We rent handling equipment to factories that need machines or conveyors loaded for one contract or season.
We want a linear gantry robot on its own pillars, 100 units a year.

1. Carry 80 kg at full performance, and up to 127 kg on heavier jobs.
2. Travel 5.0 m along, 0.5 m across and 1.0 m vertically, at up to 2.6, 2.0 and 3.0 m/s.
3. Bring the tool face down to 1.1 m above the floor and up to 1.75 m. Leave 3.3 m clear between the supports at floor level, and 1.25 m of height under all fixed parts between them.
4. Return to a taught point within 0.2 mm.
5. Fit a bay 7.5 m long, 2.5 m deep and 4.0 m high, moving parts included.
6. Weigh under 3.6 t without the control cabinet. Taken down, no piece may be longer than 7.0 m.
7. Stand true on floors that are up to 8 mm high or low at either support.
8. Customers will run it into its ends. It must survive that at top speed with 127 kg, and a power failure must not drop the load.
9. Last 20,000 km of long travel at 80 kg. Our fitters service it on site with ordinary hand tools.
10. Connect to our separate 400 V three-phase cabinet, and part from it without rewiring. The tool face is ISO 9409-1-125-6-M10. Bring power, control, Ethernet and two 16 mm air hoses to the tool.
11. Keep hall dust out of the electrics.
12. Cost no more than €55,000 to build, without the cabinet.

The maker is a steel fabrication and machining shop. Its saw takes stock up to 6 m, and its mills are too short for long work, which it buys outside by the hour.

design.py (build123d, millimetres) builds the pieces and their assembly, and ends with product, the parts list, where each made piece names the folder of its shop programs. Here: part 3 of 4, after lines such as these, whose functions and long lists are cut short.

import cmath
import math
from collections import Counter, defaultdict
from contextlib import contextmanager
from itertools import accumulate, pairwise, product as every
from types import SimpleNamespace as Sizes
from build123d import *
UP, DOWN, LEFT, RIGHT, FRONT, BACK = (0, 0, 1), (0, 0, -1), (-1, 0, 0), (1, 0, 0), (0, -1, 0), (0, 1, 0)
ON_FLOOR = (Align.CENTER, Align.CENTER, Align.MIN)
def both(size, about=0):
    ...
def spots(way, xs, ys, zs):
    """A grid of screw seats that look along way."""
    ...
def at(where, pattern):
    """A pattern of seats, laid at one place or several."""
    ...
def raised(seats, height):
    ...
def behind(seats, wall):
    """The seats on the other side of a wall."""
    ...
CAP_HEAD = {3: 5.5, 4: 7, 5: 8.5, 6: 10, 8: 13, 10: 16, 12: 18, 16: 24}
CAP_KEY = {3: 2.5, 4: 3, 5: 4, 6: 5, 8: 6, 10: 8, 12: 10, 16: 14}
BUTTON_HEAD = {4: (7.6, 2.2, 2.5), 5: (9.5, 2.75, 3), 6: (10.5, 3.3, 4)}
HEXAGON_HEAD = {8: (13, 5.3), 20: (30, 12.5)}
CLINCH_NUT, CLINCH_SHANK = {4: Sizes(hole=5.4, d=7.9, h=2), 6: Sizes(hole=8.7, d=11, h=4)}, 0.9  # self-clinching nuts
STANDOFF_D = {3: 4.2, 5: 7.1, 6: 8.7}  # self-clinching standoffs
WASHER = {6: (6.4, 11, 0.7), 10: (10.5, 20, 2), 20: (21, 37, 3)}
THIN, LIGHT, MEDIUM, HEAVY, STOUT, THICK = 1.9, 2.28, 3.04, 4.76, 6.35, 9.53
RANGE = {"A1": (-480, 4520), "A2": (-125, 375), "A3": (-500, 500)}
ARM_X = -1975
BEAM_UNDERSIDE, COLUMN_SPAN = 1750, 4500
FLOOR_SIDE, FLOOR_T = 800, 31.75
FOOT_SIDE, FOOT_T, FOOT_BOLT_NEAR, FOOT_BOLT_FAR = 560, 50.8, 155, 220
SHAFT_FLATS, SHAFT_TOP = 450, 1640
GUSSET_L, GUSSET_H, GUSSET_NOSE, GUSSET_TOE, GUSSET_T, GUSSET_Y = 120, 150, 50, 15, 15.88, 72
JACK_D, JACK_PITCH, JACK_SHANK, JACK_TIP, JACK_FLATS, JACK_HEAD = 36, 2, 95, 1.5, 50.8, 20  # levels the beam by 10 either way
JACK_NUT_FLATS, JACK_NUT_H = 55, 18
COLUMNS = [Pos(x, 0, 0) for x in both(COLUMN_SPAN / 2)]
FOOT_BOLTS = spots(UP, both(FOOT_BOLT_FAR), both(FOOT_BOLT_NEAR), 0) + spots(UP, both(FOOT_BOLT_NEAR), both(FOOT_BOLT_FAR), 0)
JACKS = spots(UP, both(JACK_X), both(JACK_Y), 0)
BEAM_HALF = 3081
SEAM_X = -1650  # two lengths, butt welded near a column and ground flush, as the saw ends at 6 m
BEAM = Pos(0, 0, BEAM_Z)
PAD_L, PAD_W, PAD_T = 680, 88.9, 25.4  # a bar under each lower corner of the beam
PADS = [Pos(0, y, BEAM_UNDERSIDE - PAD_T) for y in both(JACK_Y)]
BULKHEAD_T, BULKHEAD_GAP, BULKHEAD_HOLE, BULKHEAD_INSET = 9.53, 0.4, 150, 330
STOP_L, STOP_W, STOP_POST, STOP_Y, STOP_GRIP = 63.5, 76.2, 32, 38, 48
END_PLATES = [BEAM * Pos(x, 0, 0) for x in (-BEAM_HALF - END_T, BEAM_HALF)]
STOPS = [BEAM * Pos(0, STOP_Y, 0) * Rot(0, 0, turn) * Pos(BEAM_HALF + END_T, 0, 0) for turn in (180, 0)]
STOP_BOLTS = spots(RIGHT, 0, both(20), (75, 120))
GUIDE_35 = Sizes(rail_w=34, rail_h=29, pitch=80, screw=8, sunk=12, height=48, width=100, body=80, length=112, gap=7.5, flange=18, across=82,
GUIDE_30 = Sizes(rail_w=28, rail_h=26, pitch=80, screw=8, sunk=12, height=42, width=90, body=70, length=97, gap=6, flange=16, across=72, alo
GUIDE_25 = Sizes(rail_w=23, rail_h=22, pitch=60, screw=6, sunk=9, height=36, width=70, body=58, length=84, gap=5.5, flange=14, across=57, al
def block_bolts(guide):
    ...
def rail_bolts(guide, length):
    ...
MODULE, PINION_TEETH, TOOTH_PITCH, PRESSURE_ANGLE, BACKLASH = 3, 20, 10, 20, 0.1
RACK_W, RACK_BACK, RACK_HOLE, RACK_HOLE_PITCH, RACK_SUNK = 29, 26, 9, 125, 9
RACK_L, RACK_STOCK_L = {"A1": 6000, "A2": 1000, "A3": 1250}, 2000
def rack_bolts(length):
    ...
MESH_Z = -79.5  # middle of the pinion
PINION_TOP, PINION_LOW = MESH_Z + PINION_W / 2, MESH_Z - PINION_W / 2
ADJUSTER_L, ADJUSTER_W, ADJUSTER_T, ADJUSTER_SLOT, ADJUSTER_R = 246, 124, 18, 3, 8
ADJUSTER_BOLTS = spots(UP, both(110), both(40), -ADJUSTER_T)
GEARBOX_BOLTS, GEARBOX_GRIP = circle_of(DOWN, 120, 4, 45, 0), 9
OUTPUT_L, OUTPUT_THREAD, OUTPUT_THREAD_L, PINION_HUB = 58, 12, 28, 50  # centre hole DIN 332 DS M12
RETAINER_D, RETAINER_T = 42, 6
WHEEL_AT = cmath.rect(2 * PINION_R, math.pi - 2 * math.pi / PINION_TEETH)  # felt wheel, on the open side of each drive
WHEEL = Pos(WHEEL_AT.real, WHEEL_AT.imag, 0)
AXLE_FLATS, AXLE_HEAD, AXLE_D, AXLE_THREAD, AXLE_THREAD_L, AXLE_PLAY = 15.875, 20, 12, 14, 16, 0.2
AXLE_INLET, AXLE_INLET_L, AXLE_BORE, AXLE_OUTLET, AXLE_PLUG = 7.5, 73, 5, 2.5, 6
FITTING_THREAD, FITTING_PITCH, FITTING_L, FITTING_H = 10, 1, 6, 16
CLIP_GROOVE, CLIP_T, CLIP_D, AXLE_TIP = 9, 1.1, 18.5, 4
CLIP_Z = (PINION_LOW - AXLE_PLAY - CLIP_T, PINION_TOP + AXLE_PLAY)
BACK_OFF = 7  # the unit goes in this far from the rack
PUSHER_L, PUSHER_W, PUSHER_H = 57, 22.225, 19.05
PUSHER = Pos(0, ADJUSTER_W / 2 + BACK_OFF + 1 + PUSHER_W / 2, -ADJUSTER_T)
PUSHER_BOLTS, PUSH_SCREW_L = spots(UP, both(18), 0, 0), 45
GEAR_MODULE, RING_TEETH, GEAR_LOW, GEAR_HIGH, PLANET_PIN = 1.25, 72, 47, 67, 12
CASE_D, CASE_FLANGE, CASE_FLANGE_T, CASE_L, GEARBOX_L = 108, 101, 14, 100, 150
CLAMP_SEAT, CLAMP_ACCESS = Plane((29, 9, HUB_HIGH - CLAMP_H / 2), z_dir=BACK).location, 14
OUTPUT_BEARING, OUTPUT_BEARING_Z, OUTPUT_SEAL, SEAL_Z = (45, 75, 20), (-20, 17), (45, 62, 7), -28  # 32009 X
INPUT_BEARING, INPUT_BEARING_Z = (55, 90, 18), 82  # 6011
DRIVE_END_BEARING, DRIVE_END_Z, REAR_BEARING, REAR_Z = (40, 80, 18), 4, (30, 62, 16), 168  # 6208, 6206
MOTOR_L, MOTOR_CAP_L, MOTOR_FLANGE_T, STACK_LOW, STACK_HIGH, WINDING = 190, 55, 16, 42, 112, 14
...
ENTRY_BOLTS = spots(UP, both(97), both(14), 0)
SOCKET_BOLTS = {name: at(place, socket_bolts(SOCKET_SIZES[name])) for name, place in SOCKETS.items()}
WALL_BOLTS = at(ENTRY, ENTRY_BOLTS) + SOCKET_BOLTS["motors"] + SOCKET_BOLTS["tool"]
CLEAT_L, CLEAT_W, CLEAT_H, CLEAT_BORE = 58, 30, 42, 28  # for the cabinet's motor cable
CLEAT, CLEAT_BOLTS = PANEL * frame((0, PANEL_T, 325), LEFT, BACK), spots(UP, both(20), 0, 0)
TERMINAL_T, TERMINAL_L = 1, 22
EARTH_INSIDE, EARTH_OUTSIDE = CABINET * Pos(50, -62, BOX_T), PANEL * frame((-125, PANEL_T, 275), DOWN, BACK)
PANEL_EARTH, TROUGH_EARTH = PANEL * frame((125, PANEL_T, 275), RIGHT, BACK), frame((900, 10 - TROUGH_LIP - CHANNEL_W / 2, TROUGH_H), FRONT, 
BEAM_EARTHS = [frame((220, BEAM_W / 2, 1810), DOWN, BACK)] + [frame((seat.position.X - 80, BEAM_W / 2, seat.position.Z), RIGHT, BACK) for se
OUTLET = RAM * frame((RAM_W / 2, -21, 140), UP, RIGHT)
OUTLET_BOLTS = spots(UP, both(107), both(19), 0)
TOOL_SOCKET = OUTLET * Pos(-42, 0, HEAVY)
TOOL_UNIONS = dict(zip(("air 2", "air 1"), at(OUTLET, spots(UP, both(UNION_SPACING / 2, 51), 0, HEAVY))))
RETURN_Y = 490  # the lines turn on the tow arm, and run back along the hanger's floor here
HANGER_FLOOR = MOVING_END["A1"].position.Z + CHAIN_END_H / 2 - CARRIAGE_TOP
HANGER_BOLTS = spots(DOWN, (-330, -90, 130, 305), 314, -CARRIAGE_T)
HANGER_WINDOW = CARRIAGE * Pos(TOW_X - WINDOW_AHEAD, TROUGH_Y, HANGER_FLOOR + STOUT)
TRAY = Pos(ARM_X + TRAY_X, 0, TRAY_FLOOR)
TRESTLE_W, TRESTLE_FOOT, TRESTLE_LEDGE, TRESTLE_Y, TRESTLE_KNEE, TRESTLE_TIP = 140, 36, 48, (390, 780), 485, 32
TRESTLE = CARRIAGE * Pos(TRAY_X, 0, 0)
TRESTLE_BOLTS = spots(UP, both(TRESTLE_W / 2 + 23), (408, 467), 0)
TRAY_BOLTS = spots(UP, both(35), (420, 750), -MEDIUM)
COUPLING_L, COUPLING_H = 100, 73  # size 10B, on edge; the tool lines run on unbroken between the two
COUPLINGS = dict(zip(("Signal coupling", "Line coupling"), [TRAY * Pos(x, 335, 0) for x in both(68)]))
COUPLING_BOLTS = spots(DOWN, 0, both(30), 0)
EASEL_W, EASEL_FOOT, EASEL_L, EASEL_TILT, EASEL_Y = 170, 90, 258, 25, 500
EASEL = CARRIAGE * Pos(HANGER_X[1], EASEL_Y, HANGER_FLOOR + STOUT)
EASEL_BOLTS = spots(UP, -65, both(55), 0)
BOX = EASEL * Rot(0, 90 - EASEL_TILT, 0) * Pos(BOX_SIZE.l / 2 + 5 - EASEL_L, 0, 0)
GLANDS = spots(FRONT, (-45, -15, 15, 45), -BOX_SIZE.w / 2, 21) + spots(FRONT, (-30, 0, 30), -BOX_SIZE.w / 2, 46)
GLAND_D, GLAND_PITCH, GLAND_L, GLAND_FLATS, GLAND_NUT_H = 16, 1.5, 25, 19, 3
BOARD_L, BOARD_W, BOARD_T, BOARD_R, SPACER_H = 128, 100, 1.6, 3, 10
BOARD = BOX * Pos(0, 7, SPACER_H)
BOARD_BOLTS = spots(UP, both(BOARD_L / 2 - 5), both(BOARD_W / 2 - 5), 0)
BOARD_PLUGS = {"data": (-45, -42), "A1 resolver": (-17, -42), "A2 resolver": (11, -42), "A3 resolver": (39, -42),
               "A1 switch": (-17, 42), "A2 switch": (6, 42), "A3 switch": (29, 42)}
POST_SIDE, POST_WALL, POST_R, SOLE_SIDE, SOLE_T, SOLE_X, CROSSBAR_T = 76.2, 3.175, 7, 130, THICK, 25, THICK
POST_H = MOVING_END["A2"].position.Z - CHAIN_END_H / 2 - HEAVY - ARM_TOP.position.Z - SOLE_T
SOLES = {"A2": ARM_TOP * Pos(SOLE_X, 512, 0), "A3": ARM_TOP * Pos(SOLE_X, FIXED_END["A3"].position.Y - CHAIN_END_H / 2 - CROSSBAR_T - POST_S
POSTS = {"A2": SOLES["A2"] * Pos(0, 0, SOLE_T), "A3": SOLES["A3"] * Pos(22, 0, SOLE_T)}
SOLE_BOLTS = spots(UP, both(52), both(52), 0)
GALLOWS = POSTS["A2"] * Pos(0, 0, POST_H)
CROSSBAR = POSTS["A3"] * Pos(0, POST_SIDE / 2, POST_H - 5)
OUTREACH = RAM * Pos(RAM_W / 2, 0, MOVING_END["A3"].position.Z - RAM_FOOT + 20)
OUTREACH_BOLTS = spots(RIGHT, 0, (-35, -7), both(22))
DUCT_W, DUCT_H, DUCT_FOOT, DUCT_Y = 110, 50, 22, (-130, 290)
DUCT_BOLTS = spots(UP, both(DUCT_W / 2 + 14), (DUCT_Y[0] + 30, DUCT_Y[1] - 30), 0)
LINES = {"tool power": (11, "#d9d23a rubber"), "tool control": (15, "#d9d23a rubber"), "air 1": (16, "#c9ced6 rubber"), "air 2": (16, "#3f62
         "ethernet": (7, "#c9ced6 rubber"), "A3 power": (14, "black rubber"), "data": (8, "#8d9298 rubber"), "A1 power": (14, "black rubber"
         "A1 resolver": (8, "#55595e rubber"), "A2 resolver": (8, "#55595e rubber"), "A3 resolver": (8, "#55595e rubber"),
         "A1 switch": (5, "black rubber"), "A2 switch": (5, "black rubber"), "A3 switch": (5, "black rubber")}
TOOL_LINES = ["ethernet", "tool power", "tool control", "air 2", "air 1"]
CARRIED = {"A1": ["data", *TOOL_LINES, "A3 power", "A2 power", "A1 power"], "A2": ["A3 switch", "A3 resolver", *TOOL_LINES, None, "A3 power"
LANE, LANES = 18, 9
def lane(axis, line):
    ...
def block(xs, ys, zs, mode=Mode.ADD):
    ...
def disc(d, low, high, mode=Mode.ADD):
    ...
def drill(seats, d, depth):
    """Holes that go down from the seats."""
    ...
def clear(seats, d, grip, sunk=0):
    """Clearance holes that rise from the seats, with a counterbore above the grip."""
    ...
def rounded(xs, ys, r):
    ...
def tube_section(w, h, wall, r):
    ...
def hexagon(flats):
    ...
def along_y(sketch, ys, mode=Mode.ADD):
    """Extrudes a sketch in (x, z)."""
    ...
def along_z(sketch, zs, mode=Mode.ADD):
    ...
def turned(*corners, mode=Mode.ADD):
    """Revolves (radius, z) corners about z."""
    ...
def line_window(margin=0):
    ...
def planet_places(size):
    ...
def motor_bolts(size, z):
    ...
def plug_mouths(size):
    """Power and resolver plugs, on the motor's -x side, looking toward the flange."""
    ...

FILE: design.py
# ======== Bought: chains, electrics, lubrication and fasteners ========


def link_end(side, ring):
    """Half-thickness end of a side plate: the outer ring (at x = 0), or the inner disc with the next pin."""
    outer, inner = side * LINK_W / 2, side * (LINK_W / 2 - LINK_CHEEK)
    middle = (outer + inner) / 2
    x, ys = (0, sorted((middle + side * LINK_PLAY, outer))) if ring else (LINK, sorted((inner, middle - side * LINK_PLAY)))
    with BuildSketch() as plate:
        with Locations((x, 0)):
            Circle(LINK_H / 2)
        with Locations(((x + LINK / 2) / 2, 0)):
            Rectangle(LINK / 2, LINK_H)
        if ring:
            Circle((LINK_PIN + LINK_PLAY) / 2, mode=Mode.SUBTRACT)
    along_y(plate.sketch, ys)
    if ring:
        with BuildSketch() as recess:
            Circle(LINK_RECESS[1] / 2)
            Circle(LINK_RECESS[0] / 2, mode=Mode.SUBTRACT)
        along_y(recess.sketch, both(LINK_RECESS[2], outer), Mode.SUBTRACT)
    else:
        with Locations(*spots((0, side, 0), LINK, inner, 0)):
            Cylinder(LINK_PIN / 2, LINK_CHEEK, align=ON_FLOOR)


def link_middle(side, xs, height, ends):
    """Full-thickness part of a side plate, hollowed for the ends of its neighbours."""
    with BuildSketch() as plate:
        with Locations((sum(xs) / 2, 0)):
            Rectangle(xs[1] - xs[0], height)
        with Locations(*[(x, 0) for x in ends]):
            Circle(LINK_H / 2 + 1, mode=Mode.SUBTRACT)
    along_y(plate.sketch, sorted((side * LINK_W / 2, side * (LINK_W / 2 - LINK_CHEEK))))


def link_bars(x):
    for way in (-1, 1):
        block(both(LINK_BAR[0] / 2, x), both(LINK_W / 2 - LINK_CHEEK), (way * LINK_H / 2, way * (LINK_H / 2 - LINK_BAR[1])))


def make_chain_link():
    with BuildPart() as link:
        for side in (-1, 1):
            link_middle(side, (23, LINK - 23), LINK_H, (0, LINK))
            link_end(side, ring=True)
            link_end(side, ring=False)
        link_bars(LINK / 2)
        for y in both(SEPARATOR_Y):
            block(both(LINK_BAR[0] / 2, LINK / 2), both(SEPARATOR_T / 2, y), both(LINK_H / 2 - LINK_BAR[1]))
    return link.part


def make_chain_end(ring):
    """The fixed end has the first pin; the moving end has the last ring. Both take screws from either face, and have a comb to which the lines are tied."""
    turn = Pos(LINK, 0, 0) * Rot(0, 0, 180) if ring else Location()
    with BuildPart() as end:
        for side in (-1, 1):
            link_middle(side, (LINK - CHAIN_END_L, LINK) if ring else (0, CHAIN_END_L), CHAIN_END_H, (0,) if ring else (LINK,))
            link_end(side, ring)
        link_bars(LINK - 15 if ring else 15)
        if not ring:  # the upper run glides over this edge
            chamfer([e for e in end.edges().filter_by(Axis.Y).group_by(Axis.X)[0] if abs(e.center().Z) > LINK_H / 2], CHAIN_END_RAMP)
        comb = both(COMB_L / 2, LINK - 15 if ring else 15)
        block(comb, both(LINK_W / 2 - LINK_CHEEK), COMB_Z)
        for k in range(1, LANES):
            block((comb[0] + 8, comb[1] - 8), both(2.5, (k - LANES / 2) * LANE), COMB_Z, Mode.SUBTRACT)
        drill(at(turn, chain_bolts(UP) + chain_bolts(DOWN)), 6, CHAIN_END_THREAD)
    return end.part


def make_buffer(size):
    # Its hollow is left out
    with BuildPart() as buffer:
        turned((0, -size.stud_l), (size.stud / 2, -size.stud_l), (size.stud / 2, 0), (0.38 * size.d, 0), (size.d / 2, 0.25 * size.l), (size.d / 2, 0.75 * size.l), (0.38 * size.d, size.l), (0, size.l))
    return buffer.part


def make_hydraulic_buffer(size):
    # Cylinder, rod and button are one solid, drawn extended
    with BuildPart() as buffer:
        disc(size.d, 0, size.l - size.button_l - size.stroke)
        chamfer(buffer.edges().filter_by(GeomType.CIRCLE), 1.5)
        disc(size.stud, -size.stud_l, 0)
        disc(size.rod, 0, size.l)
        disc(size.button, size.l - size.button_l, size.l)
    return buffer.part


def make_reference_switch():
    with BuildPart() as switch:
        disc(SWITCH_D, 0, SWITCH_L - SWITCH_PLUG)
        disc(SWITCH_D - 2, SWITCH_L - SWITCH_PLUG, SWITCH_L)
    return switch.part


def make_lubricator():
    with BuildPart() as oiler:
        along_z(rounded(both(114), both(14), 5), (0, OILER_BASE_T))
        for x in both(55):
            block(both(10, x), both(14), (0, OILER_RISE))
        with Locations(*spots(RIGHT, 0, 0, OILER_RISE)):
            Cylinder(OILER_D / 2, OILER_L)
            Cylinder(7, OILER_L / 2 + 14, align=ON_FLOOR)
        fillet([e for e in oiler.edges().filter_by(GeomType.CIRCLE) if abs(e.radius - OILER_D / 2) < 0.1 and abs(e.center().X) > 80], 8)
        clear(OILER_BOLTS, 6, OILER_BASE_T)
    return oiler.part


def make_distributor():
    """Its three pistons work in turn, so each outlet gets its share whatever the height of its tube."""
    with BuildPart() as divider:
        Box(DIVIDER_L, DIVIDER_W, DIVIDER_H, align=ON_FLOOR)
        with Locations(*spots(UP, (-11, 0, 11), 0, DIVIDER_H)):
            Cylinder(4.5, 14, align=ON_FLOOR)
        with Locations(*spots(BACK, (-11, 0, 11), 0, DIVIDER_H / 2)):
            Cylinder(4.5, DIVIDER_W + 4)
        clear(DIVIDER_BOLTS, 6, DIVIDER_H)
    return divider.part


def make_oil_fitting():
    with BuildPart() as fitting:
        disc(FITTING_THREAD, -FITTING_L, 0)
        along_z(hexagon(11), (0, 9))
        disc(9, 9, FITTING_H)
        disc(4, -FITTING_L, FITTING_H, Mode.SUBTRACT)
    return fitting.part


def make_socket(size):
    # The flange is drawn with its gasket
    with BuildPart() as socket:
        along_z(rounded(both(size.l / 2), both(SOCKET_W / 2), 4), (0, SOCKET_FLANGE))
        along_z(rounded(both(size.cutout / 2 + 3), both(SOCKET_W / 2), 5), (0, SOCKET_H))
        along_z(rounded(both(size.cutout / 2), both(18), 3), (SOCKET_H - 14, SOCKET_H), Mode.SUBTRACT)
        along_z(rounded(both(size.cutout / 2 - 1), both(SOCKET_CUTOUT_W / 2 - 1), 4), (-SOCKET_TAIL, 0))
        clear(socket_bolts(size), 4, SOCKET_FLANGE)
    return socket.part


def make_air_union():
    """Push-in at both ends."""
    with BuildPart() as union:
        along_z(hexagon(UNION_FLATS), (0, 7))
        disc(UNION_D, -UNION_L, 0)
        disc(UNION_D - 3, 7, 17)
        disc(11, -UNION_L, 17, Mode.SUBTRACT)
        disc(LINES["air 1"][0], -3, 17, Mode.SUBTRACT)
        disc(LINES["air 1"][0], -UNION_L, 20 - UNION_L, Mode.SUBTRACT)
    return union.part


def make_earth_terminal():
    with BuildPart() as terminal:
        disc(11, 0, TERMINAL_T)
        block((0, TERMINAL_L - 9), both(3), (0, TERMINAL_T))
        with Locations(*spots(RIGHT, TERMINAL_L - 10, 0, 3.2)):
            Cylinder(3.2, 10, align=ON_FLOOR)
        disc(6.5, 0, TERMINAL_T, Mode.SUBTRACT)
    return terminal.part


def make_box_gasket(size):
    """Drawn free: the lid squeezes it by 30%. It runs inside the lid screws, 1 from the edges of the long rims."""
    ring = lambda inset, r: rounded(both(size.l / 2 - GASKET_INSET - inset), both(size.w / 2 - size.rim + GASKET_W + 1 - inset), r)
    with BuildPart() as gasket:
        along_z(ring(0, 2 * GASKET_W), (0, GASKET_T))
        along_z(ring(GASKET_W, GASKET_W), (0, GASKET_T), Mode.SUBTRACT)
    return gasket.part


def make_cable_entry():
    with BuildPart() as entry:
        along_z(rounded(both(ENTRY_L / 2), both(ENTRY_W / 2), 5), (0, ENTRY_T))
        for line in CARRIED["A1"]:
            drill(spots(UP, lane("A1", line), 0, ENTRY_T), LINES[line][0] + 0.4, ENTRY_T)
        clear(ENTRY_BOLTS, 4, ENTRY_T)
    return entry.part


def make_line_coupling():
    """Hood and housing, latched; the lines of the A3 drive part here."""
    with BuildPart() as coupling:
        along_y(rounded(both(SOCKET_W / 2), (0, COUPLING_H), 6), both(COUPLING_L / 2))
        along_y(rounded(both(SOCKET_W / 2), (6, COUPLING_H + 5), 6), both(9))
        drill(COUPLING_BOLTS, 6, 15)
    return coupling.part


def make_cable_clamp():
    # Both halves are one solid
    with BuildPart() as clamp:
        along_z(rounded(both(CLEAT_L / 2), both(CLEAT_W / 2), 6), (0, CLEAT_H))
        drill(spots(BACK, 0, CLEAT_W / 2, CLEAT_H / 2), CLEAT_BORE, CLEAT_W)
        clear(CLEAT_BOLTS, 6, CLEAT_H - 10, 10)
    return clamp.part


def make_edge_guard(t):
    """It snaps into a window in a sheet of this thickness."""
    with BuildPart() as guard:
        along_z(line_window(GUARD_LIP), (0, GUARD_T))
        along_z(line_window(), (-t, 0))
        along_z(line_window(GUARD_BARB), (-t - GUARD_T, -t))
        chamfer(guard.edges().group_by(Axis.Z)[0], 1.5 * GUARD_BARB)
        along_z(line_window(-GUARD_T), (-t - GUARD_T, GUARD_T), Mode.SUBTRACT)
    return guard.part


def make_gland():
    # Drawn with its seal open; the cap nut closes it on the cable
    with BuildPart() as gland:
        disc(GLAND_D, -8, 0)
        along_z(hexagon(GLAND_FLATS), (0, 3.5))
        turned((0, 3.5), (7.6, 3.5), (7.6, 5.5), (10.6, 5.5), (10.6, 19), (7.6, GLAND_L), (0, GLAND_L))
        disc(8.4, -8, GLAND_L, Mode.SUBTRACT)
    return gland.part


def make_grommet():
    with BuildPart() as grommet:
        turned((GROMMET_BORE / 2, -RAM_WALL - 3), (GROMMET_D / 2 - 1, -RAM_WALL - 3), (GROMMET_D / 2 + GROMMET_LIP, -RAM_WALL), (GROMMET_D / 2, -RAM_WALL),
               (GROMMET_D / 2, 0), (GROMMET_D / 2 + 3, 0), (GROMMET_D / 2 + 2, 5), (GROMMET_BORE / 2, 5))
    return grommet.part


def make_tube_plug():
    # Its oversize ribs are drawn as fitted
    with BuildPart() as plug:
        along_z(rounded(both(POST_SIDE / 2), both(POST_SIDE / 2), POST_R), (0, 4))
        along_z(tube_section(POST_SIDE - 2 * POST_WALL, POST_SIDE - 2 * POST_WALL, 2, POST_R - POST_WALL), (-18, 0))
    return plug.part


def make_standoff(d, length):
    with BuildPart() as standoff:
        disc(STANDOFF_D[d], 0, length)
        disc(d, 0, length, Mode.SUBTRACT)
    return standoff.part


def make_cap_screw(d, length):
    with BuildPart() as screw:
        turned((0, -length), (d / 2, -length), (d / 2, 0), (CAP_HEAD[d] / 2, 0), (CAP_HEAD[d] / 2, 0.9 * d), (0.45 * CAP_HEAD[d], d), (0, d))
        along_z(hexagon(CAP_KEY[d]), (0.45 * d, d), Mode.SUBTRACT)
    return screw.part


def make_button_screw(d, length):
    head, high, key = BUTTON_HEAD[d]
    with BuildPart() as screw:
        turned((0, -length), (d / 2, -length), (d / 2, 0), (head / 2, 0), (head / 2, 0.15 * high), (0.44 * head, 0.55 * high), (0.26 * head, high), (0, high))
        along_z(hexagon(key), (0.3 * high, high), Mode.SUBTRACT)
    return screw.part


def make_set_screw(d):
    with BuildPart() as screw:
        disc(d, -d, 0)
        along_z(hexagon(d / 2), (-d / 2, 0), Mode.SUBTRACT)
    return screw.part


def make_hexagon_bolt(d, length):
    flats, high = HEXAGON_HEAD[d]
    with BuildPart() as bolt:
        disc(d, -length, 0)
        along_z(hexagon(flats), (0, high))
    return bolt.part


def make_nut(d, flats, height):
    with BuildPart() as nut:
        along_z(hexagon(flats), (0, height))
        disc(d, 0, height, Mode.SUBTRACT)
    return nut.part


def make_clinch_nut(d):
    size = CLINCH_NUT[d]
    with BuildPart() as nut:
        turned((d / 2, -CLINCH_SHANK), (size.hole / 2, -CLINCH_SHANK), (size.hole / 2, 0), (size.d / 2, 0), (size.d / 2, size.h), (d / 2, size.h))
    return nut.part


def make_washer(bore, outside, t):
    with BuildPart() as washer:
        turned((bore / 2, 0), (outside / 2, 0), (outside / 2, t), (bore / 2, t))
    return washer.part


def make_e_clip():
    with BuildPart() as clip:
        turned((CLIP_GROOVE / 2, 0), (CLIP_D / 2, 0), (CLIP_D / 2, CLIP_T), (CLIP_GROOVE / 2, CLIP_T))
        block((0, CLIP_D), both(0.42 * CLIP_GROOVE), (0, CLIP_T), Mode.SUBTRACT)
    return clip.part


def make_dowel():
    with BuildPart() as dowel:
        turned((0, 0), (DOWEL_D / 2 - 1, 0), (DOWEL_D / 2, 1), (DOWEL_D / 2, DOWEL_L - 1), (DOWEL_D / 2 - 1, DOWEL_L), (0, DOWEL_L))
    return dowel.part


# ======== Where each copy goes, in the order of assembly ========

places, bodies, joins, joints, loops, couples = defaultdict(list), defaultdict(list), [], [], [], []
benches = [[]]  # the steps of the product, and of the groups being built aside


def numbers(vector):
    return [round(v, 6) for v in vector]


def looks(place):
    return numbers(Plane(place).z_dir)


def name_copies(body, piece, where):
    copies = []
    for place in where if isinstance(where, list) else [where]:
        places[piece].append(place)
        copies.append(f"{piece}-{len(places[piece])}")
    bodies[body] += copies
    return copies


def step(copies, way=UP, travel=100, **how):
    benches[-1].append({"put": copies, **(how or {"from": numbers(way), "travel": travel})})


def put(body, piece, where, way=UP, travel=100, **how):
    """One step of the order: copies of a piece that come in from way."""
    copies = name_copies(body, piece, where)
    step(copies, way, travel, **how)
    return copies


def put_along(body, piece, seats, travel):
    """Copies that come in along their own axes."""
    ways = defaultdict(list)
    for seat in seats:
        ways[tuple(v + 0.0 for v in looks(seat))].append(seat)
    return [copy for way, some in ways.items() for copy in put(body, piece, some, way, travel)]


def put_beside(piece, seats, way, travel):
    """Copies on the columns: they come in from the front or the back, and then along way."""
    for side in (-1, 1):
        put("frame", piece, [s for s in seats if s.position.Y * side > 0], path=[numbers(Vector(way) * travel), [0, side * FLOOR_SIDE / 2, 0]])


def screw(body, kind, d, length, seats, grip, travel=None, turns=False):
    """Screws are locked where they turn with a shaft, and where they are too short to keep their preload."""
    lock = ", thread lock" if turns or kind == "Button" or length < 3.25 * d else ""
    return put_along(body, f"{kind} screw M{d}x{length}{lock}", raised(seats, grip), travel or length + 1)


def join(how, copies, *others):
    joins.extend([copy, other, how] for copy in copies for other in others)


@contextmanager
def aside(name, way=UP, travel=100, **how):
    benches.append([])
    yield
    steps = benches.pop()
    benches[-1].append({"group": name, "steps": steps})
    step([f"@{name}"], way, travel, **how)


def hinge(name, on, place, **more):
    joints.append({"name": name, "type": "hinge", "on": on, "moves": name, "at": numbers(place.position), "axis": looks(place), **more})


def stand_columns():
    put("frame", "Floor plate", COLUMNS)
    for number, column in enumerate(COLUMNS, 1):
        foot, top = column * Pos(0, 0, FLOOR_T), column * Pos(0, 0, SHAFT_TOP)
        with aside(f"column {number}"):
            base = put("frame", "Foot plate", foot)
            shells = [put("frame", "Column shell", foot * Pos(0, 0, FOOT_T) * Rot(0, 0, turn))[0] for turn in (0, 180)]
            capital = put("frame", "Column head plate", top)
            join("weld", shells, *base, *capital)  # MAG fillets; the butt seams are ground to a V first, but drawn square
            join("weld", shells[:1], shells[1])
            for turn in (0, 180):
                gussets = put("frame", "Gusset", [top * Rot(0, 0, turn) * Pos(SHAFT_FLATS / 2, y, 0) for y in both(GUSSET_Y)], LEFT if turn else RIGHT, 150)
                join("weld", gussets, *capital)
                for gusset, shell in zip(gussets, shells if turn else shells[::-1]):
                    join("weld", [gusset], shell)
    seats = raised(at(COLUMNS, FOOT_BOLTS), FLOOR_T + FOOT_T)
    put_beside("Washer M20", seats, UP, 20)
    put_beside("Foot bolt", raised(seats, WASHER[20][2]), UP, 100)
    put("frame", "Levelling screw", raised(at(COLUMNS, JACKS), BEAM_UNDERSIDE - PAD_T - JACK_HEAD))
    put_beside("Lock nut", raised(at(COLUMNS, JACKS), SHAFT_TOP - JACK_NUT_H), DOWN, 40)


def lay_beam():
    with aside("beam"):
        halves = []
        for side, piece in ((-1, "Left beam"), (1, "Right beam")):
            with aside(piece.lower(), (side, 0, 0)):
                halves += put("frame", piece, BEAM)
                for mouth, way in ((SEAM_X, -side), (side * BEAM_HALF, side)):
                    join("weld", put("frame", "Bulkhead", BEAM * Pos(mouth - way * BULKHEAD_INSET, 0, -BULKHEAD_GAP), (way, 0, 0), BULKHEAD_INSET + 30), halves[-1])
        join("weld", halves[:1], halves[1])  # a V seam, drawn square
        for half, end, way, column in zip(halves, END_PLATES, (LEFT, RIGHT), COLUMNS):
            join("weld", put("frame", "End plate", end, way), half)
            join("weld", put("frame", "Beam pad", at(column, PADS), DOWN), half)
        for piece, seats in (("Rack seat", RACK_SEATS), ("Rail seat", RAIL_SEATS)):  # stitch welded; after stress relief all are milled, drilled and tapped in one clamping
            for k, seat in enumerate(seats):
                join("weld", put("frame", piece, seat), halves[k > 0])
    seats = at([c * Pos(0, 0, BEAM_UNDERSIDE - PAD_T - JACK_HEAD - JACK_SHANK) * Rot(180, 0, 0) for c in COLUMNS], JACKS)
    put_beside("Washer M20", seats, DOWN, 20)
    put_beside("Tie bolt", raised(seats, WASHER[20][2]), DOWN, 145)
    for piece, rails in A1_RAILS.items():
        put("frame", piece, rails)
        screw("frame", "Cap", 8, 35, at(rails, rail_bolts(GUIDE_35, A1_RAIL_L[piece])), GUIDE_35.rail_h - GUIDE_35.sunk)
    put("frame", "A1 rack", A1_RACK)
    screw("frame", "Cap", 8, 35, at(A1_RACK, rack_bolts(RACK_L["A1"])), RACK_W - RACK_SUNK)
    fit_cam("frame", "A1")


def fit_cam(body, axis):
    put_along(body, "Cam", [CAMS[axis]], 40)
    screw(body, "Cap", 6, 20, at(CAMS[axis], CAM_BOLTS), CAM_GRIP)


def fit_trough():
    put("frame", "Trough bracket", OUTRIGGERS, BACK)
    screw("frame", "Cap", 10, 20, at(OUTRIGGERS, OUTRIGGER_BOLTS), STOUT)
    for number, (place, piece) in enumerate(zip(TROUGHS, ("Trough", "Feed trough", "Trough")), 1):
        with aside(f"trough {number}"):
            sheet = put("frame", piece, place)
            for way in (FRONT, BACK):  # stitch welds
                join("weld", put("frame", "Trough rib", [place * Pos(0, way[1] * (CHANNEL_W / 2 + MEDIUM + RIB / 2), z) for z in RIB_Z], way), *sheet)
            join("press", put("frame", "Clinch nut M6", behind([place * TROUGH_EARTH], MEDIUM), DOWN, 10), *sheet)
    join("snap", put("frame", "Trough edge guard", FEED_WINDOW, UP, 160), "Feed trough-1")
    put("frame", "Trough clamp", at(OUTRIGGERS, CLAWS), RIGHT)
    screw("frame", "Cap", 6, 30, at(OUTRIGGERS, CLAWS), CLAW_H)
    for place in GLIDERS:
        put("frame", "Glide bar", place)
    screw("frame", "Button", 6, 25, at(GLIDERS, GLIDER_BOLTS), MEDIUM)
    put_along("frame", "Earth screw", fit_terminals(at(TROUGHS, [TROUGH_EARTH])), 20)


def fit_socket(body, piece, place, size):
    put_along(body, piece, [place], 40)
    screw(body, "Cap", 4, 10, at(place, socket_bolts(size)), SOCKET_FLANGE)


def fit_unions(body, unions, wall):
    put_along(body, "Air union", list(unions.values()), 40)
    put_along(body, "Union nut", behind(unions.values(), wall), 35)


def fit_terminals(seats):
    """Ring terminals on toothed washers, which bite into masked metal. Returns the seats of their screws."""
    put_along("frame", "Toothed washer", seats, 20)
    put_along("frame", "Earth terminal", raised(seats, WASHER[6][2]), 20)
    return raised(seats, WASHER[6][2] + TERMINAL_T)


def start_box(body, piece, walls, gasket, place, size):
    """A folded box with its pressed-in nuts and standoffs, its end walls, and the gasket on its rim."""
    box, rise = put(body, piece, place), Plane(place).z_dir * 10
    for wall, end in zip(walls, at(place, BOX_ENDS)):
        out, near = Plane(end).x_dir, lambda way: at(end, corner_bolts(size, way)[2:])
        join("press", put(body, "Clinch nut M6", behind(near(DOWN), BOX_T), path=[numbers(rise), numbers(out * 50)]), *box)
        join("press", put(body, f"Lid standoff M{size.screw}", raised(near(UP), -LID_RISE), path=[numbers(-rise), numbers(out * 50)]), *box)
        join("weld", put(body, wall, end, out, 30), *box)  # TIG, tight all round, and dressed
    join("glue", put_along(body, gasket, [place * Pos(0, 0, rim_level(size))], 20), *box)
    return box


def fit_interface():
    size = CABINET_SIZE
    put("frame", "Interface plate", PANEL, BACK)
    screw("frame", "Cap", 10, 20, at(PANEL, PANEL_BOLTS), PANEL_T)
    put("frame", "Cable clamp", CLEAT, BACK, 20)
    screw("frame", "Cap", 6, 40, at(CLEAT, CLEAT_BOLTS), CLEAT_H - 10)
    put_along("frame", "Earth screw", fit_terminals([EARTH_OUTSIDE, PANEL_EARTH, *BEAM_EARTHS]), 20)
    with aside("interface box", BACK):
        box = start_box("frame", "Interface box", ("Data wall", "Air wall"), "Interface gasket", CABINET, size)
        join("press", put_along("frame", "Clinch nut M4", behind(WALL_BOLTS, BOX_T), 30), *box)
        join("press", put_along("frame", "Clinch nut M4", behind(SOCKET_BOLTS["data"], BOX_T), 30), "Data wall-1")
        fit_unions("frame", UNIONS, BOX_T)
        for name, place in SOCKETS.items():
            fit_socket("frame", "Motor socket" if name == "motors" else "Socket", place, SOCKET_SIZES[name])
        put_along("frame", "Cable entry", [ENTRY], 40)
        screw("frame", "Cap", 4, 16, at(ENTRY, ENTRY_BOLTS), ENTRY_T)
    screw("frame", "Button", 6, 16, at(CABINET, corner_bolts(size, DOWN)), PANEL_T)
    put_along("frame", "Earth screw", fit_terminals([EARTH_INSIDE]), 20)
    put("frame", "Interface lid", CABINET * Pos(0, 0, size.h), BACK, 20)
    put("frame", "Toothed washer", raised(at(CABINET, corner_bolts(size, UP)), MEDIUM), BACK, 20)
    screw("frame", "Cap", size.screw, 10, at(CABINET, corner_bolts(size, UP)), MEDIUM + WASHER[6][2])


def fit_carriage():
    for pair in (A1_BLOCKS[2:], A1_BLOCKS[:2]):
        put("carriage", "A1 guide block", pair, LEFT, round(max(place.position.X for place in pair) + BEAM_HALF + 100))
    with aside("carriage"):
        put("carriage", "Carriage", CARRIAGE)
        put("carriage", "A2 guide block", A2_BLOCKS)
        screw("carriage", "Cap", 10, 35, at(A2_BLOCKS, block_bolts(GUIDE_30)), CARRIAGE_GRIP)
        with aside("chain hanger", DOWN):
            hanger = put("carriage", "Chain hanger", CARRIAGE)
            join("snap", put("carriage", "Hanger edge guard", HANGER_WINDOW, UP, 60), *hanger)
        screw("carriage", "Cap", 8, 25, at(CARRIAGE, HANGER_BOLTS), STOUT)
        put_along("carriage", "Buffer plate", A2_BUMPERS, 20)
        screw("carriage", "Cap", 6, 20, at(A2_BUMPERS, BUMPER_BOLTS), BUMPER_GRIP)
        for dog in DOGS:
            put("carriage", "Stop dog", dog, Plane(dog).x_dir, 20)
        screw("carriage", "Cap", 8, 35, at(DOGS, DOG_BOLTS), DOG_T)  # 12.9: in a crash each takes 18 kN of its 35
        put_along("carriage", "Buffer", A2_BUFFERS, 20)
        put("carriage", "Groove cover", CARRIAGE)
        screw("carriage", "Button", 5, 10, at(CARRIAGE, GROOVE_COVER_BOLTS), THIN)
    screw("carriage", "Cap", 10, 35, at(A1_BLOCKS, block_bolts(GUIDE_35)), CARRIAGE_GRIP)
    for stop in STOPS:
        put("frame", "Stop block", stop, Plane(stop).x_dir)
    screw("frame", "Cap", 12, 65, at(STOPS, STOP_BOLTS), STOP_GRIP)  # 12.9: the upper ones take 55 kN of their 82
    put_along("frame", "End buffer", at(STOPS, A1_BUFFER), 25)


def fit_arm():
    """On arm and ram the left rail lies against a shoulder; the right one is set parallel to it with a gauge before it is tightened."""
    with aside("arm", BACK, 1000):
        tube = put("arm", "Arm tube", ARM)
        join("weld", put("arm", "Wide arm seat", ARM_SEATS, DOWN) + put("arm", "Narrow arm seat", ARM_SEATS, DOWN), *tube)  # stitch welds
        flange = put("arm", "Arm flange", HEAD * Pos(0, HEAD_T, 0), FRONT)
        join("weld", flange + put("arm", "Arm cap", ARM_CAP, BACK), *tube)
        put("arm", "Arm cover", ARM_CAP, BACK)
        screw("arm", "Button", 5, 10, at(ARM_CAP, ARM_COVER_BOLTS), THIN)
        put("arm", "A2 rail", A2_RAILS, DOWN)
        screw("arm", "Cap", 8, 25, at(A2_RAILS, rail_bolts(GUIDE_30, A2_RAIL_L)), GUIDE_30.rail_h - GUIDE_30.sunk)
        put("arm", "A2 rack", A2_RACK, DOWN)
        screw("arm", "Cap", 8, 35, at(A2_RACK, rack_bolts(RACK_L["A2"])), RACK_W - RACK_SUNK)
        fit_cam("arm", "A2")
        join("press", put_along("arm", "Dowel", raised(at(HEAD, HEAD_DOWELS), -DOWEL_L / 2), 20), *flange)
    with aside("head", FRONT):
        put("arm", "Head", HEAD)
        put("arm", "A3 guide block", A3_BLOCKS, FRONT)
        screw("arm", "Cap", 8, 35, at(A3_BLOCKS, block_bolts(GUIDE_25)), HEAD_T - 11)
    screw("arm", "Cap", 12, 35, at(HEAD, HEAD_BOLTS), HEAD_GRIP)

def fit_ram():
    """The ram hangs on the crane until its drive is in. To change that drive, lower it onto its buffer first."""
    with aside("ram", UP, 1050):
        ram = put("ram", "Ram", RAM)
        put("ram", "A3 rail", A3_RAILS, BACK)
        screw("ram", "Cap", 6, 30, at(A3_RAILS, rail_bolts(GUIDE_25, A3_RAIL_L)), GUIDE_25.rail_h - GUIDE_25.sunk)
        put("ram", "A3 rack", A3_RACK, BACK)
        screw("ram", "Cap", 8, 35, at(A3_RACK, rack_bolts(RACK_L["A3"])), RACK_W - RACK_SUNK)
        put("ram", "Cover strip", STRIP, FRONT)
        screw("ram", "Button", 6, 16, at(STRIP, STRIP_BOLTS), THIN)
        fit_cam("ram", "A3")
        join("snap", put_along("ram", "Grommet", [GROMMET], 20), *ram)
        join("press", put_along("ram", "Dowel", raised(at(RAM, RAM_DOWELS), -DOWEL_L / 2), 20), *ram)
        put("ram", "Tool flange", RAM, DOWN)
        screw("ram", "Cap", 10, 35, at(RAM, RAM_FOOT_BOLTS), RAM_END_GRIP)
        with aside("tool plate", RIGHT):
            put("ram", "Tool plate", OUTLET)
            fit_unions("ram", TOOL_UNIONS, HEAVY)
            fit_socket("ram", "Tool socket", TOOL_SOCKET, SIZE_10B)
        screw("ram", "Button", 5, 16, at(OUTLET, OUTLET_BOLTS), HEAVY)
        top = RAM * Pos(0, 0, RAM_L)
        with aside("ram cap"):
            put("ram", "Ram cap", top)
            put_along("ram", "Long buffer", at(top, CAP_BUFFER), 20)  # all buffers go in with thread lock
        screw("ram", "Cap", 10, 35, at(top, RAM_TOP_BOLTS), RAM_END_GRIP)
    with aside("ram stop", BACK, 60):
        put("ram", "Ram stop", SHELF)
        put_along("ram", "Long buffer", at(SHELF, SHELF_BUFFER), 20)
    screw("ram", "Cap", 10, 35, at(SHELF, SHELF_BOLTS), SHELF_T)
    put("ram", "Cradle arm", OUTREACH, RIGHT)
    screw("ram", "Cap", 8, 25, at(OUTREACH, OUTREACH_BOLTS), THICK)


def fit_drive(axis, body, place, size, sense):
    """sense: which way the pinion turns as the axis runs forward."""
    out, rotor, wheel = f"{axis} pinion", f"{axis} rotor", f"{axis} felt wheel"
    toward_motor, off_rack = Plane(place).z_dir, Plane(place).y_dir
    gearbox, motor = f"{size.name.capitalize()} gearbox", f"{size.name.capitalize()} motor"
    lift, nose = lambda z: place * Pos(0, 0, z), place * Pos(0, 0, PINION_LOW) * Rot(180, 0, 0)
    put(body, "Mesh block", place * PUSHER, toward_motor, 40)
    screw(body, "Cap", 8, 35, at(place * PUSHER, PUSHER_BOLTS), PUSHER_H)
    with aside(f"{axis} gearbox", path=[numbers(off_rack * BACK_OFF), numbers(toward_motor * 110)]):
        case, carrier, hub = name_copies(body, f"{gearbox} housing", place), name_copies(out, f"{gearbox} carrier", place), name_copies(rotor, f"{gearbox} sun", place)
        planets = [name_copies(f"{axis} planet {k}", f"{gearbox} planet", place * seat)[0] for k, seat in enumerate(planet_places(size), 1)]
        adapter = name_copies(body, f"{gearbox} adapter", place)
        step(case + carrier + hub + planets + adapter + name_copies(body, f"{gearbox} seal", lift(SEAL_Z))
             + name_copies(body, f"{gearbox} output bearing", [lift(z) for z in OUTPUT_BEARING_Z]) + name_copies(body, f"{gearbox} input bearing", lift(INPUT_BEARING_Z)))
        with aside(f"{axis} adjusting plate", -toward_motor):
            put(body, "Adjusting plate", place)
            put(body, "Wheel axle", place * WHEEL, toward_motor, 105)  # axle, plug and fitting go in with locking thread sealant
            screw(body, "Set", AXLE_PLUG, AXLE_PLUG, [nose * Pos(WHEEL_AT.real, -WHEEL_AT.imag, AXLE_PLAY + AXLE_TIP)], 0)
            put(body, "Oil fitting", place * WHEEL * Pos(0, 0, AXLE_HEAD), toward_motor, 8)
            put(body, "E-clip", place * WHEEL * Pos(0, 0, CLIP_Z[1]), -Plane(place).x_dir, 20)
        screw(body, "Cap", 8, 25, at(place, GEARBOX_BOLTS), GEARBOX_GRIP)
        put(out, "Key", place, Plane(place).x_dir, 8)
        with aside(f"{axis} wheels", -toward_motor, 70):
            pinion = put(out, "Pinion", place)
            felt = put(wheel, "Felt wheel", place * WHEEL, (place * WHEEL).position.sub(place.position).normalized(), 10)
        put(out, "Pinion washer", nose, -toward_motor, 20)
        screw(out, "Cap", OUTPUT_THREAD, 25, [nose], RETAINER_T, turns=True)  # tightened to 25 N m
        put(body, "E-clip", place * WHEEL * Pos(0, 0, CLIP_Z[0]), -Plane(place).x_dir, 20)
    put(body, "Washer M10", raised(at(place, ADJUSTER_BOLTS), ADJUSTER_T), toward_motor, 20)
    screw(body, "Cap", 10, 35, at(place, ADJUSTER_BOLTS), ADJUSTER_T + WASHER[10][2])
    push = at(place, spots(BACK, 0, ADJUSTER_W / 2, PUSHER_H / 2 - ADJUSTER_T))
    put(body, "Nut M8", raised(push, PUSHER.position.Y + PUSHER_W / 2 - ADJUSTER_W / 2), off_rack, 20)
    put(body, "Push screw", raised(push, PUSH_SCREW_L), off_rack, PUSH_SCREW_L + 1)
    seat = motor_place(axis)
    shell, stator, shaft = name_copies(body, f"{motor} housing", seat), name_copies(body, f"{motor} stator", seat), name_copies(rotor, f"{motor} rotor", seat)
    step(shell + stator + shaft + name_copies(body, f"{motor} brake", seat) + name_copies(body, f"{motor} resolver", seat)
         + name_copies(body, f"{motor} front bearing", seat * Pos(0, 0, DRIVE_END_Z)) + name_copies(body, f"{motor} rear bearing", seat * Pos(0, 0, REAR_Z)), toward_motor, 65)
    screw(body, "Cap", size.bolt, 35, at(seat, motor_bolts(size, 0)), MOTOR_FLANGE_T)
    screw(rotor, "Cap", 6, 20, [place * CLAMP_SEAT], 0, size.side / 2 + 20)
    join("clamp", hub, *shaft)
    join("press", put_along(body, "Access plug", raised([place * CLAMP_SEAT], size.side / 2 - CLAMP_SEAT.position.Y), 10), *adapter)
    ratio, turn = 1 + RING_TEETH / size.sun, sense * 360 / (PINION_TEETH * TOOTH_PITCH)
    hinge(out, body, lift(OUTPUT_BEARING_Z[1] / 2))
    hinge(rotor, body, lift(GEARBOX_L + STACK_LOW))
    hinge(wheel, body, place * WHEEL * Pos(0, 0, MESH_Z))
    couples.append({"follows": out, "drive": axis, "ratio": turn, "between": pinion + [f"{axis} rack-1"]})
    couples.append({"follows": wheel, "drive": out, "ratio": -1, "between": felt + pinion})
    couples.append({"follows": rotor, "drive": out, "ratio": ratio, "between": hub + carrier, "unit": True})
    for k, (planet, pin) in enumerate(zip(planets, planet_places(size)), 1):
        hinge(f"{axis} planet {k}", out, place * pin * Pos(0, 0, (GEAR_LOW + GEAR_HIGH) / 2))
        couples.append({"follows": f"{axis} planet {k}", "drive": out, "ratio": -RING_TEETH / size.planet, "between": [planet] + case, "unit": True})
    return stator + shaft


def motor_place(axis):
    """The plugs of A1 and A2 lie clear of the arm, those of A3 on top."""
    place, turn = {"A1": (A1_DRIVE, 0), "A2": (A2_DRIVE, -90), "A3": (A3_DRIVE, 180)}[axis]
    return place * Pos(0, 0, GEARBOX_L) * Rot(0, 0, turn)


def fit_switch(body, axis, face, travel):
    """face: the level, along the switch, of the face that its lock nut bears on."""
    place = SWITCHES[axis]
    put_along(body, "Reference switch", [place], travel)
    put_along(body, "Switch nut", raised([place], face - place.position.dot(Plane(place).z_dir)), 70)


def fit_supports():
    with aside("inner tray bracket"):
        put("carriage", "Inner tray bracket", TRESTLE)
        fit_switch("carriage", "A2", TRESTLE.position.X - TRESTLE_W / 2 + STOUT, 40)
    put("carriage", "Outer tray bracket", TRESTLE)
    screw("carriage", "Cap", 8, 25, at(TRESTLE, TRESTLE_BOLTS), STOUT)
    for axis, post in SOLES.items():
        with aside(f"{axis} post"):
            sole = put("arm", "Post sole", post)
            tube = put("arm", "Chain post", POSTS[axis])
            top = put("arm", "Chain arm", GALLOWS) if axis == "A2" else put("arm", "Crossbar", CROSSBAR, BACK)
            join("weld", sole + top, *tube)
        screw("arm", "Cap", 6, 20, at(post, SOLE_BOLTS), SOLE_T)
    join("press", put("arm", "Tube plug", POSTS["A3"] * Pos(0, 0, POST_H)), *tube)
    put("arm", "Cable duct", ARM_TOP)
    screw("arm", "Button", 6, 10, at(ARM_TOP, DUCT_BOLTS), THIN)
    for body in OILERS:
        put_along(body, "Lubricator", [OILERS[body]], 20)
        screw(body, "Cap", 6, 20, at(OILERS[body], OILER_BOLTS), OILER_BASE_T)
        put(body, "Distributor", DIVIDERS[body])  # the one on the arm has its two outlets bridged
        screw(body, "Cap", 6, 40, at(DIVIDERS[body], DIVIDER_BOLTS), DIVIDER_H)
    put("arm", "Drive hood", HEAD, RIGHT, 140)
    screw("arm", "Button", 5, 10, at(HEAD, HOOD_BOLTS), THIN)


def fit_resolver_box():
    size = BOX_SIZE
    with aside("resolver box", RIGHT):
        box = start_box("carriage", "Resolver box", ("Box wall", "Box wall"), "Box gasket", BOX, size)
        join("press", put("carriage", "Spacer", raised(at(BOARD, BOARD_BOLTS), -SPACER_H), -Plane(BOX).z_dir, 15), *box)
        put_along("carriage", "Gland", at(BOX, GLANDS), 12)  # they clamp the lines' screens all round
        put("carriage", "Gland nut", behind(at(BOX, GLANDS), BOX_T), path=[numbers(Plane(BOX).y_dir * 50), numbers(Plane(BOX).z_dir * size.h)])
        put_along("carriage", "Resolver board", [BOARD], 70)
        screw("carriage", "Cap", 3, 6, at(BOARD, BOARD_BOLTS), BOARD_T)
        put_along("carriage", "Box lid", [BOX * Pos(0, 0, size.h)], 20)
        screw("carriage", "Button", size.screw, 10, at(BOX, corner_bolts(size, UP)), MEDIUM)
        with aside("box bracket", -Plane(BOX).z_dir, 40):
            bracket = put("carriage", "Box bracket", EASEL)
            join("weld", put("carriage", "Bracket cheek", EASEL * Pos(0, EASEL_W / 2 - MEDIUM, 0), BACK, 20), *bracket)
        screw("carriage", "Button", 6, 16, at(BOX, corner_bolts(size, DOWN)), HEAVY)
    screw("carriage", "Button", 6, 10, at(EASEL, EASEL_BOLTS), HEAVY)


def link_body(axis, k):
    chain = CHAINS[axis]
    return chain.fixed if k == 0 else chain.moving if k == chain.links - 1 else f"{axis} link {k}"


def chain_hinges(axis):
    """Pin, the link that turns on it, and the link that carries it: from both ends to the pin that closes the loop."""
    chain = CHAINS[axis]
    return [(k, k, k - 1) for k in range(1, chain.closes)] + [(k, k - 1, k) for k in range(chain.links - 1, chain.closes, -1)]


def fit_chain(axis):
    """The links snap together one by one. Next to the ends, tray and cradles keep them from bending back."""
    chain, links, turns = CHAINS[axis], LINKS[axis], rolled(axis, 0)
    for k, place in enumerate(links[1:-1], 1):
        put(link_body(axis, k), "Chain link", place, in_place="opened")
    put(chain.moving, "Chain moving end", links[-1], in_place="opened")
    for pin, link, on in chain_hinges(axis):
        back = PIVOT_BACK if axis == "A1" and pin == chain.links - 1 else chain.back if 1 < pin < chain.links - 1 else 0
        hinge(link_body(axis, link), link_body(axis, on), links[pin] * Rot(90 * (link - on), 0, 0), range=[round(-back - turns[pin], 1), round(chain.swing - turns[pin], 1)], limp=True)
    last = links[chain.closes]
    loops.append({"between": [link_body(axis, chain.closes - 1), link_body(axis, chain.closes)], "at": numbers(last.position), "axis": looks(last * Rot(90, 0, 0))})


def fit_beam_chain():
    put("frame", "Chain fixed end", FIXED_END["A1"])
    screw("frame", "Button", 6, 16, at(FIXED_END["A1"], chain_bolts(DOWN)), MEDIUM)
    fit_chain("A1")
    screw("carriage", "Button", 6, 25, at(MOVING_END["A1"], chain_bolts(DOWN)), STOUT)


def fit_upper_chains():
    with aside("A2 tray", path=[[0, 0, 20], [400, 0, 0]]):
        put("carriage", "Chain tray", TRAY)
        for piece, place in COUPLINGS.items():
            put("carriage", piece, place)
            screw("carriage", "Button", 6, 16, at(place, COUPLING_BOLTS), MEDIUM)
        put("carriage", "Chain fixed end", FIXED_END["A2"])
        screw("carriage", "Button", 6, 16, at(FIXED_END["A2"], chain_bolts(DOWN)), MEDIUM)
    screw("carriage", "Button", 6, 10, at(TRAY, TRAY_BOLTS), MEDIUM)
    fit_chain("A2")
    screw("arm", "Button", 6, 25, at(MOVING_END["A2"], chain_bolts(UP)), HEAVY)
    put("arm", "Chain fixed end", FIXED_END["A3"], BACK)
    screw("arm", "Button", 6, 25, at(FIXED_END["A3"], chain_bolts(UP)), CROSSBAR_T)
    put("arm", "Chain cradle", FIXED_END["A3"] * Pos(0, 0, -CHAIN_END_H / 2), BACK)
    screw("arm", "Button", 6, 16, at(FIXED_END["A3"], chain_bolts(DOWN)), MEDIUM)
    put("ram", "Chain cradle", MOVING_END["A3"] * Pos(0, 0, -CHAIN_END_H / 2))
    fit_chain("A3")
    screw("ram", "Button", 6, 25, at(MOVING_END["A3"], chain_bolts(DOWN)), MEDIUM + THICK)


def assemble():
    for axis, on, moves, place, way in (("A1", "frame", "carriage", CARRIAGE, RIGHT), ("A2", "carriage", "arm", Pos(ARM_X, 150, A2_RAIL_Z), FRONT), ("A3", "arm", "ram", HEAD, UP)):
        joints.append({"name": axis, "type": "slide", "on": on, "moves": moves, "at": numbers(place.position), "axis": way, "range": RANGE[axis]})
    stand_columns()
    lay_beam()
    fit_interface()
    fit_trough()
    fit_carriage()
    fit_beam_chain()
    fit_switch("carriage", "A1", CARRIAGE_TOP, 100)
    fit_arm()
    fit_ram()
    put("carriage", "Drive stand", A2_DRIVE, LEFT)
    screw("carriage", "Cap", 10, 90, at(A2_DRIVE, STAND_BOLTS), STAND_GRIP)
    motors = {"A1": fit_drive("A1", "carriage", A1_DRIVE, LARGE, -1), "A2": fit_drive("A2", "carriage", A2_DRIVE, SMALL, -1), "A3": fit_drive("A3", "arm", A3_DRIVE, LARGE, 1)}
    fit_supports()
    fit_switch("arm", "A3", HEAD_Y + HEAD_T, 100)
    fit_resolver_box()
    fit_upper_chains()
    return motors


# ======== Cables ========


def point(body, place, xyz, way):
    """A point of a cable and its heading, given in the frame of a place."""
    spot = place * Plane(xyz, z_dir=way).location
    return [body, [round(v, 2) for v in spot.position], [round(v, 3) for v in looks(spot)]]


def backward(points):
    return [[body, spot, [-v for v in way]] for body, spot, way in points[::-1]]


def through_chain(axis, line):
    y, links = lane(axis, line) * (1 if axis == "A1" else -1), LINKS[axis]
    stations = [(0, -8), *((k, LINK / 2) for k in range(1, len(links) - 1)), (len(links) - 1, LINK + 4)]
    return [point(link_body(axis, k), links[k], (x, y, 0), RIGHT) for k, x in stations]


def to_motor(axis, plug):
    """The last stretch into a motor's power (0) or resolver (1) plug."""
    body, size = "arm" if axis == "A3" else "carriage", SMALL if axis == "A2" else LARGE
    mouth = motor_place(axis) * plug_mouths(size)[plug]
    return [point(body, mouth, (0, 0, z), DOWN) for z in (18, 0)]


def to_board(line, gland):
    """Through a gland of the resolver box, to the line's plug on the board."""
    x, y = BOARD_PLUGS[line]
    return [point("carriage", BOX * GLANDS[gland], (0, 0, z), DOWN) for z in (GLAND_L + 8, -9)] + [point("carriage", BOARD, (x, y, BOARD_T + 6), (0, 1, -0.6))]


def on_frame(x, y, z, way):
    return point("frame", Location(), (x, y, z), way)


def on_carriage(x, y, z, way):
    return point("carriage", CARRIAGE, (x, y, z), way)


def on_arm(x, y, z, way):
    return point("arm", ARM_TOP, (x, y, z), way)


def on_ram(x, y, z, way):
    return point("ram", RAM, (x, y, z), way)


def on_tray(line, side):
    """At the front (-1) or the back (1) of the couplings."""
    return point("carriage", TRAY, (lane("A2", line), COUPLINGS["Line coupling"].position.Y + side * COUPLING_L / 2, CHAIN_END_H / 2), BACK)


def from_union(body, union):
    return [point(body, union, (0, 0, z - UNION_L), DOWN) for z in (20, 0)]


def feed(line):
    """From a socket or union of the interface box to the moving end of the A1 chain."""
    u = lane("A1", line)
    if line in UNIONS:
        start = from_union("frame", UNIONS[line]) + [point("frame", CABINET, (u + 28, 1.7 * u - 3, UNION_LEVEL + 3), (-1, 1, 0.15))]
    else:
        socket, offset = ("data", 0) if line == "data" else ("tool", u - lane("A1", "tool power")) if line in TOOL_LINES else ("motors", u - lane("A1", "A2 power"))
        start = [point("frame", SOCKETS[socket], (offset, 0, -SOCKET_TAIL), DOWN)]
    x, y, z = (ENTRY * Pos(u, 0, ENTRY_T)).position
    return start + [point("frame", ENTRY, (u, 0, level), UP) for level in (-ENTRY_T, ENTRY_T)] + [
        on_frame(x, y + 65, z + 65, BACK), on_frame(x, TROUGH_Y - 160, z + 75, BACK), on_frame(FEED_X - 200, TROUGH_Y + u, z + 112, (1, 0, 0.4)), point("frame", FEED_WINDOW, (10, u, 0), (1, 0, 1))] + through_chain("A1", line)


def onto_hanger(line):
    """From the A1 chain up through the tow arm's window, and round to the front."""
    x, y, z, middle = TOW_X - WINDOW_AHEAD, TROUGH_Y + lane("A1", line), HANGER_FLOOR + STOUT + 11, (TROUGH_Y + RETURN_Y) / 2
    return [on_carriage(x, y, z - 4, (-1, 0, 0.2)), on_carriage(x - y + middle, middle, z, FRONT)]


def up_notch(line):
    """On round, to the right along the hanger's floor, and up into the carriage's notch."""
    x, y, z = TRAY_X + lane("A1", line) + LANE, RETURN_Y - lane("A1", line), HANGER_FLOOR + STOUT + 9
    return onto_hanger(line) + [on_carriage(TOW_X - WINDOW_AHEAD, y, z, RIGHT), on_carriage(x - 75, y, z, RIGHT), on_carriage(x, y, z + 75, UP), on_carriage(x, y, -20, UP)]


def round_tray(line):
    """From the notch forward under the tray, and round onto it."""
    x, lift = TRAY_X + lane("A1", line) + LANE, TRAY_FLOOR + CHAIN_END_H / 2 - CARRIAGE_TOP
    return [on_carriage(x, y, 50, FRONT) for y in (RETURN_Y - lane("A1", line) - 70, 295)] + [on_carriage((x + TRAY_X + lane("A2", line)) / 2, 215, (50 + lift) / 2, UP), on_tray(line, -1)]


def along_arm(line):
    """From the tray through the A2 chain and the duct, where the tool lines lie over those of the A3 drive."""
    v, top = lane("A2", line), MOVING_END["A2"].position.Z - ARM_TOP.position.Z
    u, z, y = (v, 34, 385) if line in TOOL_LINES else (v / 2, 10, 410)
    return [on_tray(line, 1), *through_chain("A2", line), on_arm(TRAY_X + v - 8, y + 5, top - 75, (-0.25, 0, -1)), on_arm(TRAY_X / 2 + v - 10, y - 0.4 * u, z + 62 - v / 4, (-1, -0.3, -0.8)),
            on_arm(u, DUCT_Y[1] + 5, z, FRONT), on_arm(u, DUCT_Y[0], z, FRONT)]


def down_ram(line):
    """From the duct through the A3 chain, into the ram and down to the tool plate."""
    u, x = lane("A2", line), ARCH_X + lane("A3", line)
    spread = cmath.rect(14.5, math.radians((90, 18, 162, 234, -54)[TOOL_LINES.index(line)]))
    y, z = GROMMET.position.Y - RAM_Y + spread.real, GROMMET.position.Z - RAM_FOOT + spread.imag
    end = from_union("ram", TOOL_UNIONS[line]) if line in TOOL_UNIONS else [point("ram", TOOL_SOCKET, (u + LANE, 0, -SOCKET_TAIL), DOWN)]
    return [on_arm(125, -226 + u, 46, (1, -0.1, 0.15)), on_arm(x, FIXED_END["A3"].position.Y, 190, UP), *through_chain("A3", line),
            on_ram(RAM_W / 2 + 30, y, z, LEFT), on_ram(RAM_W / 2 - RAM_BOSS, y, z, LEFT), on_ram(-spread.imag, y, z - spread.imag - 80, DOWN),
            on_ram(-spread.imag, y, end[0][1][2] - RAM_FOOT + 80, DOWN), *backward(end)]
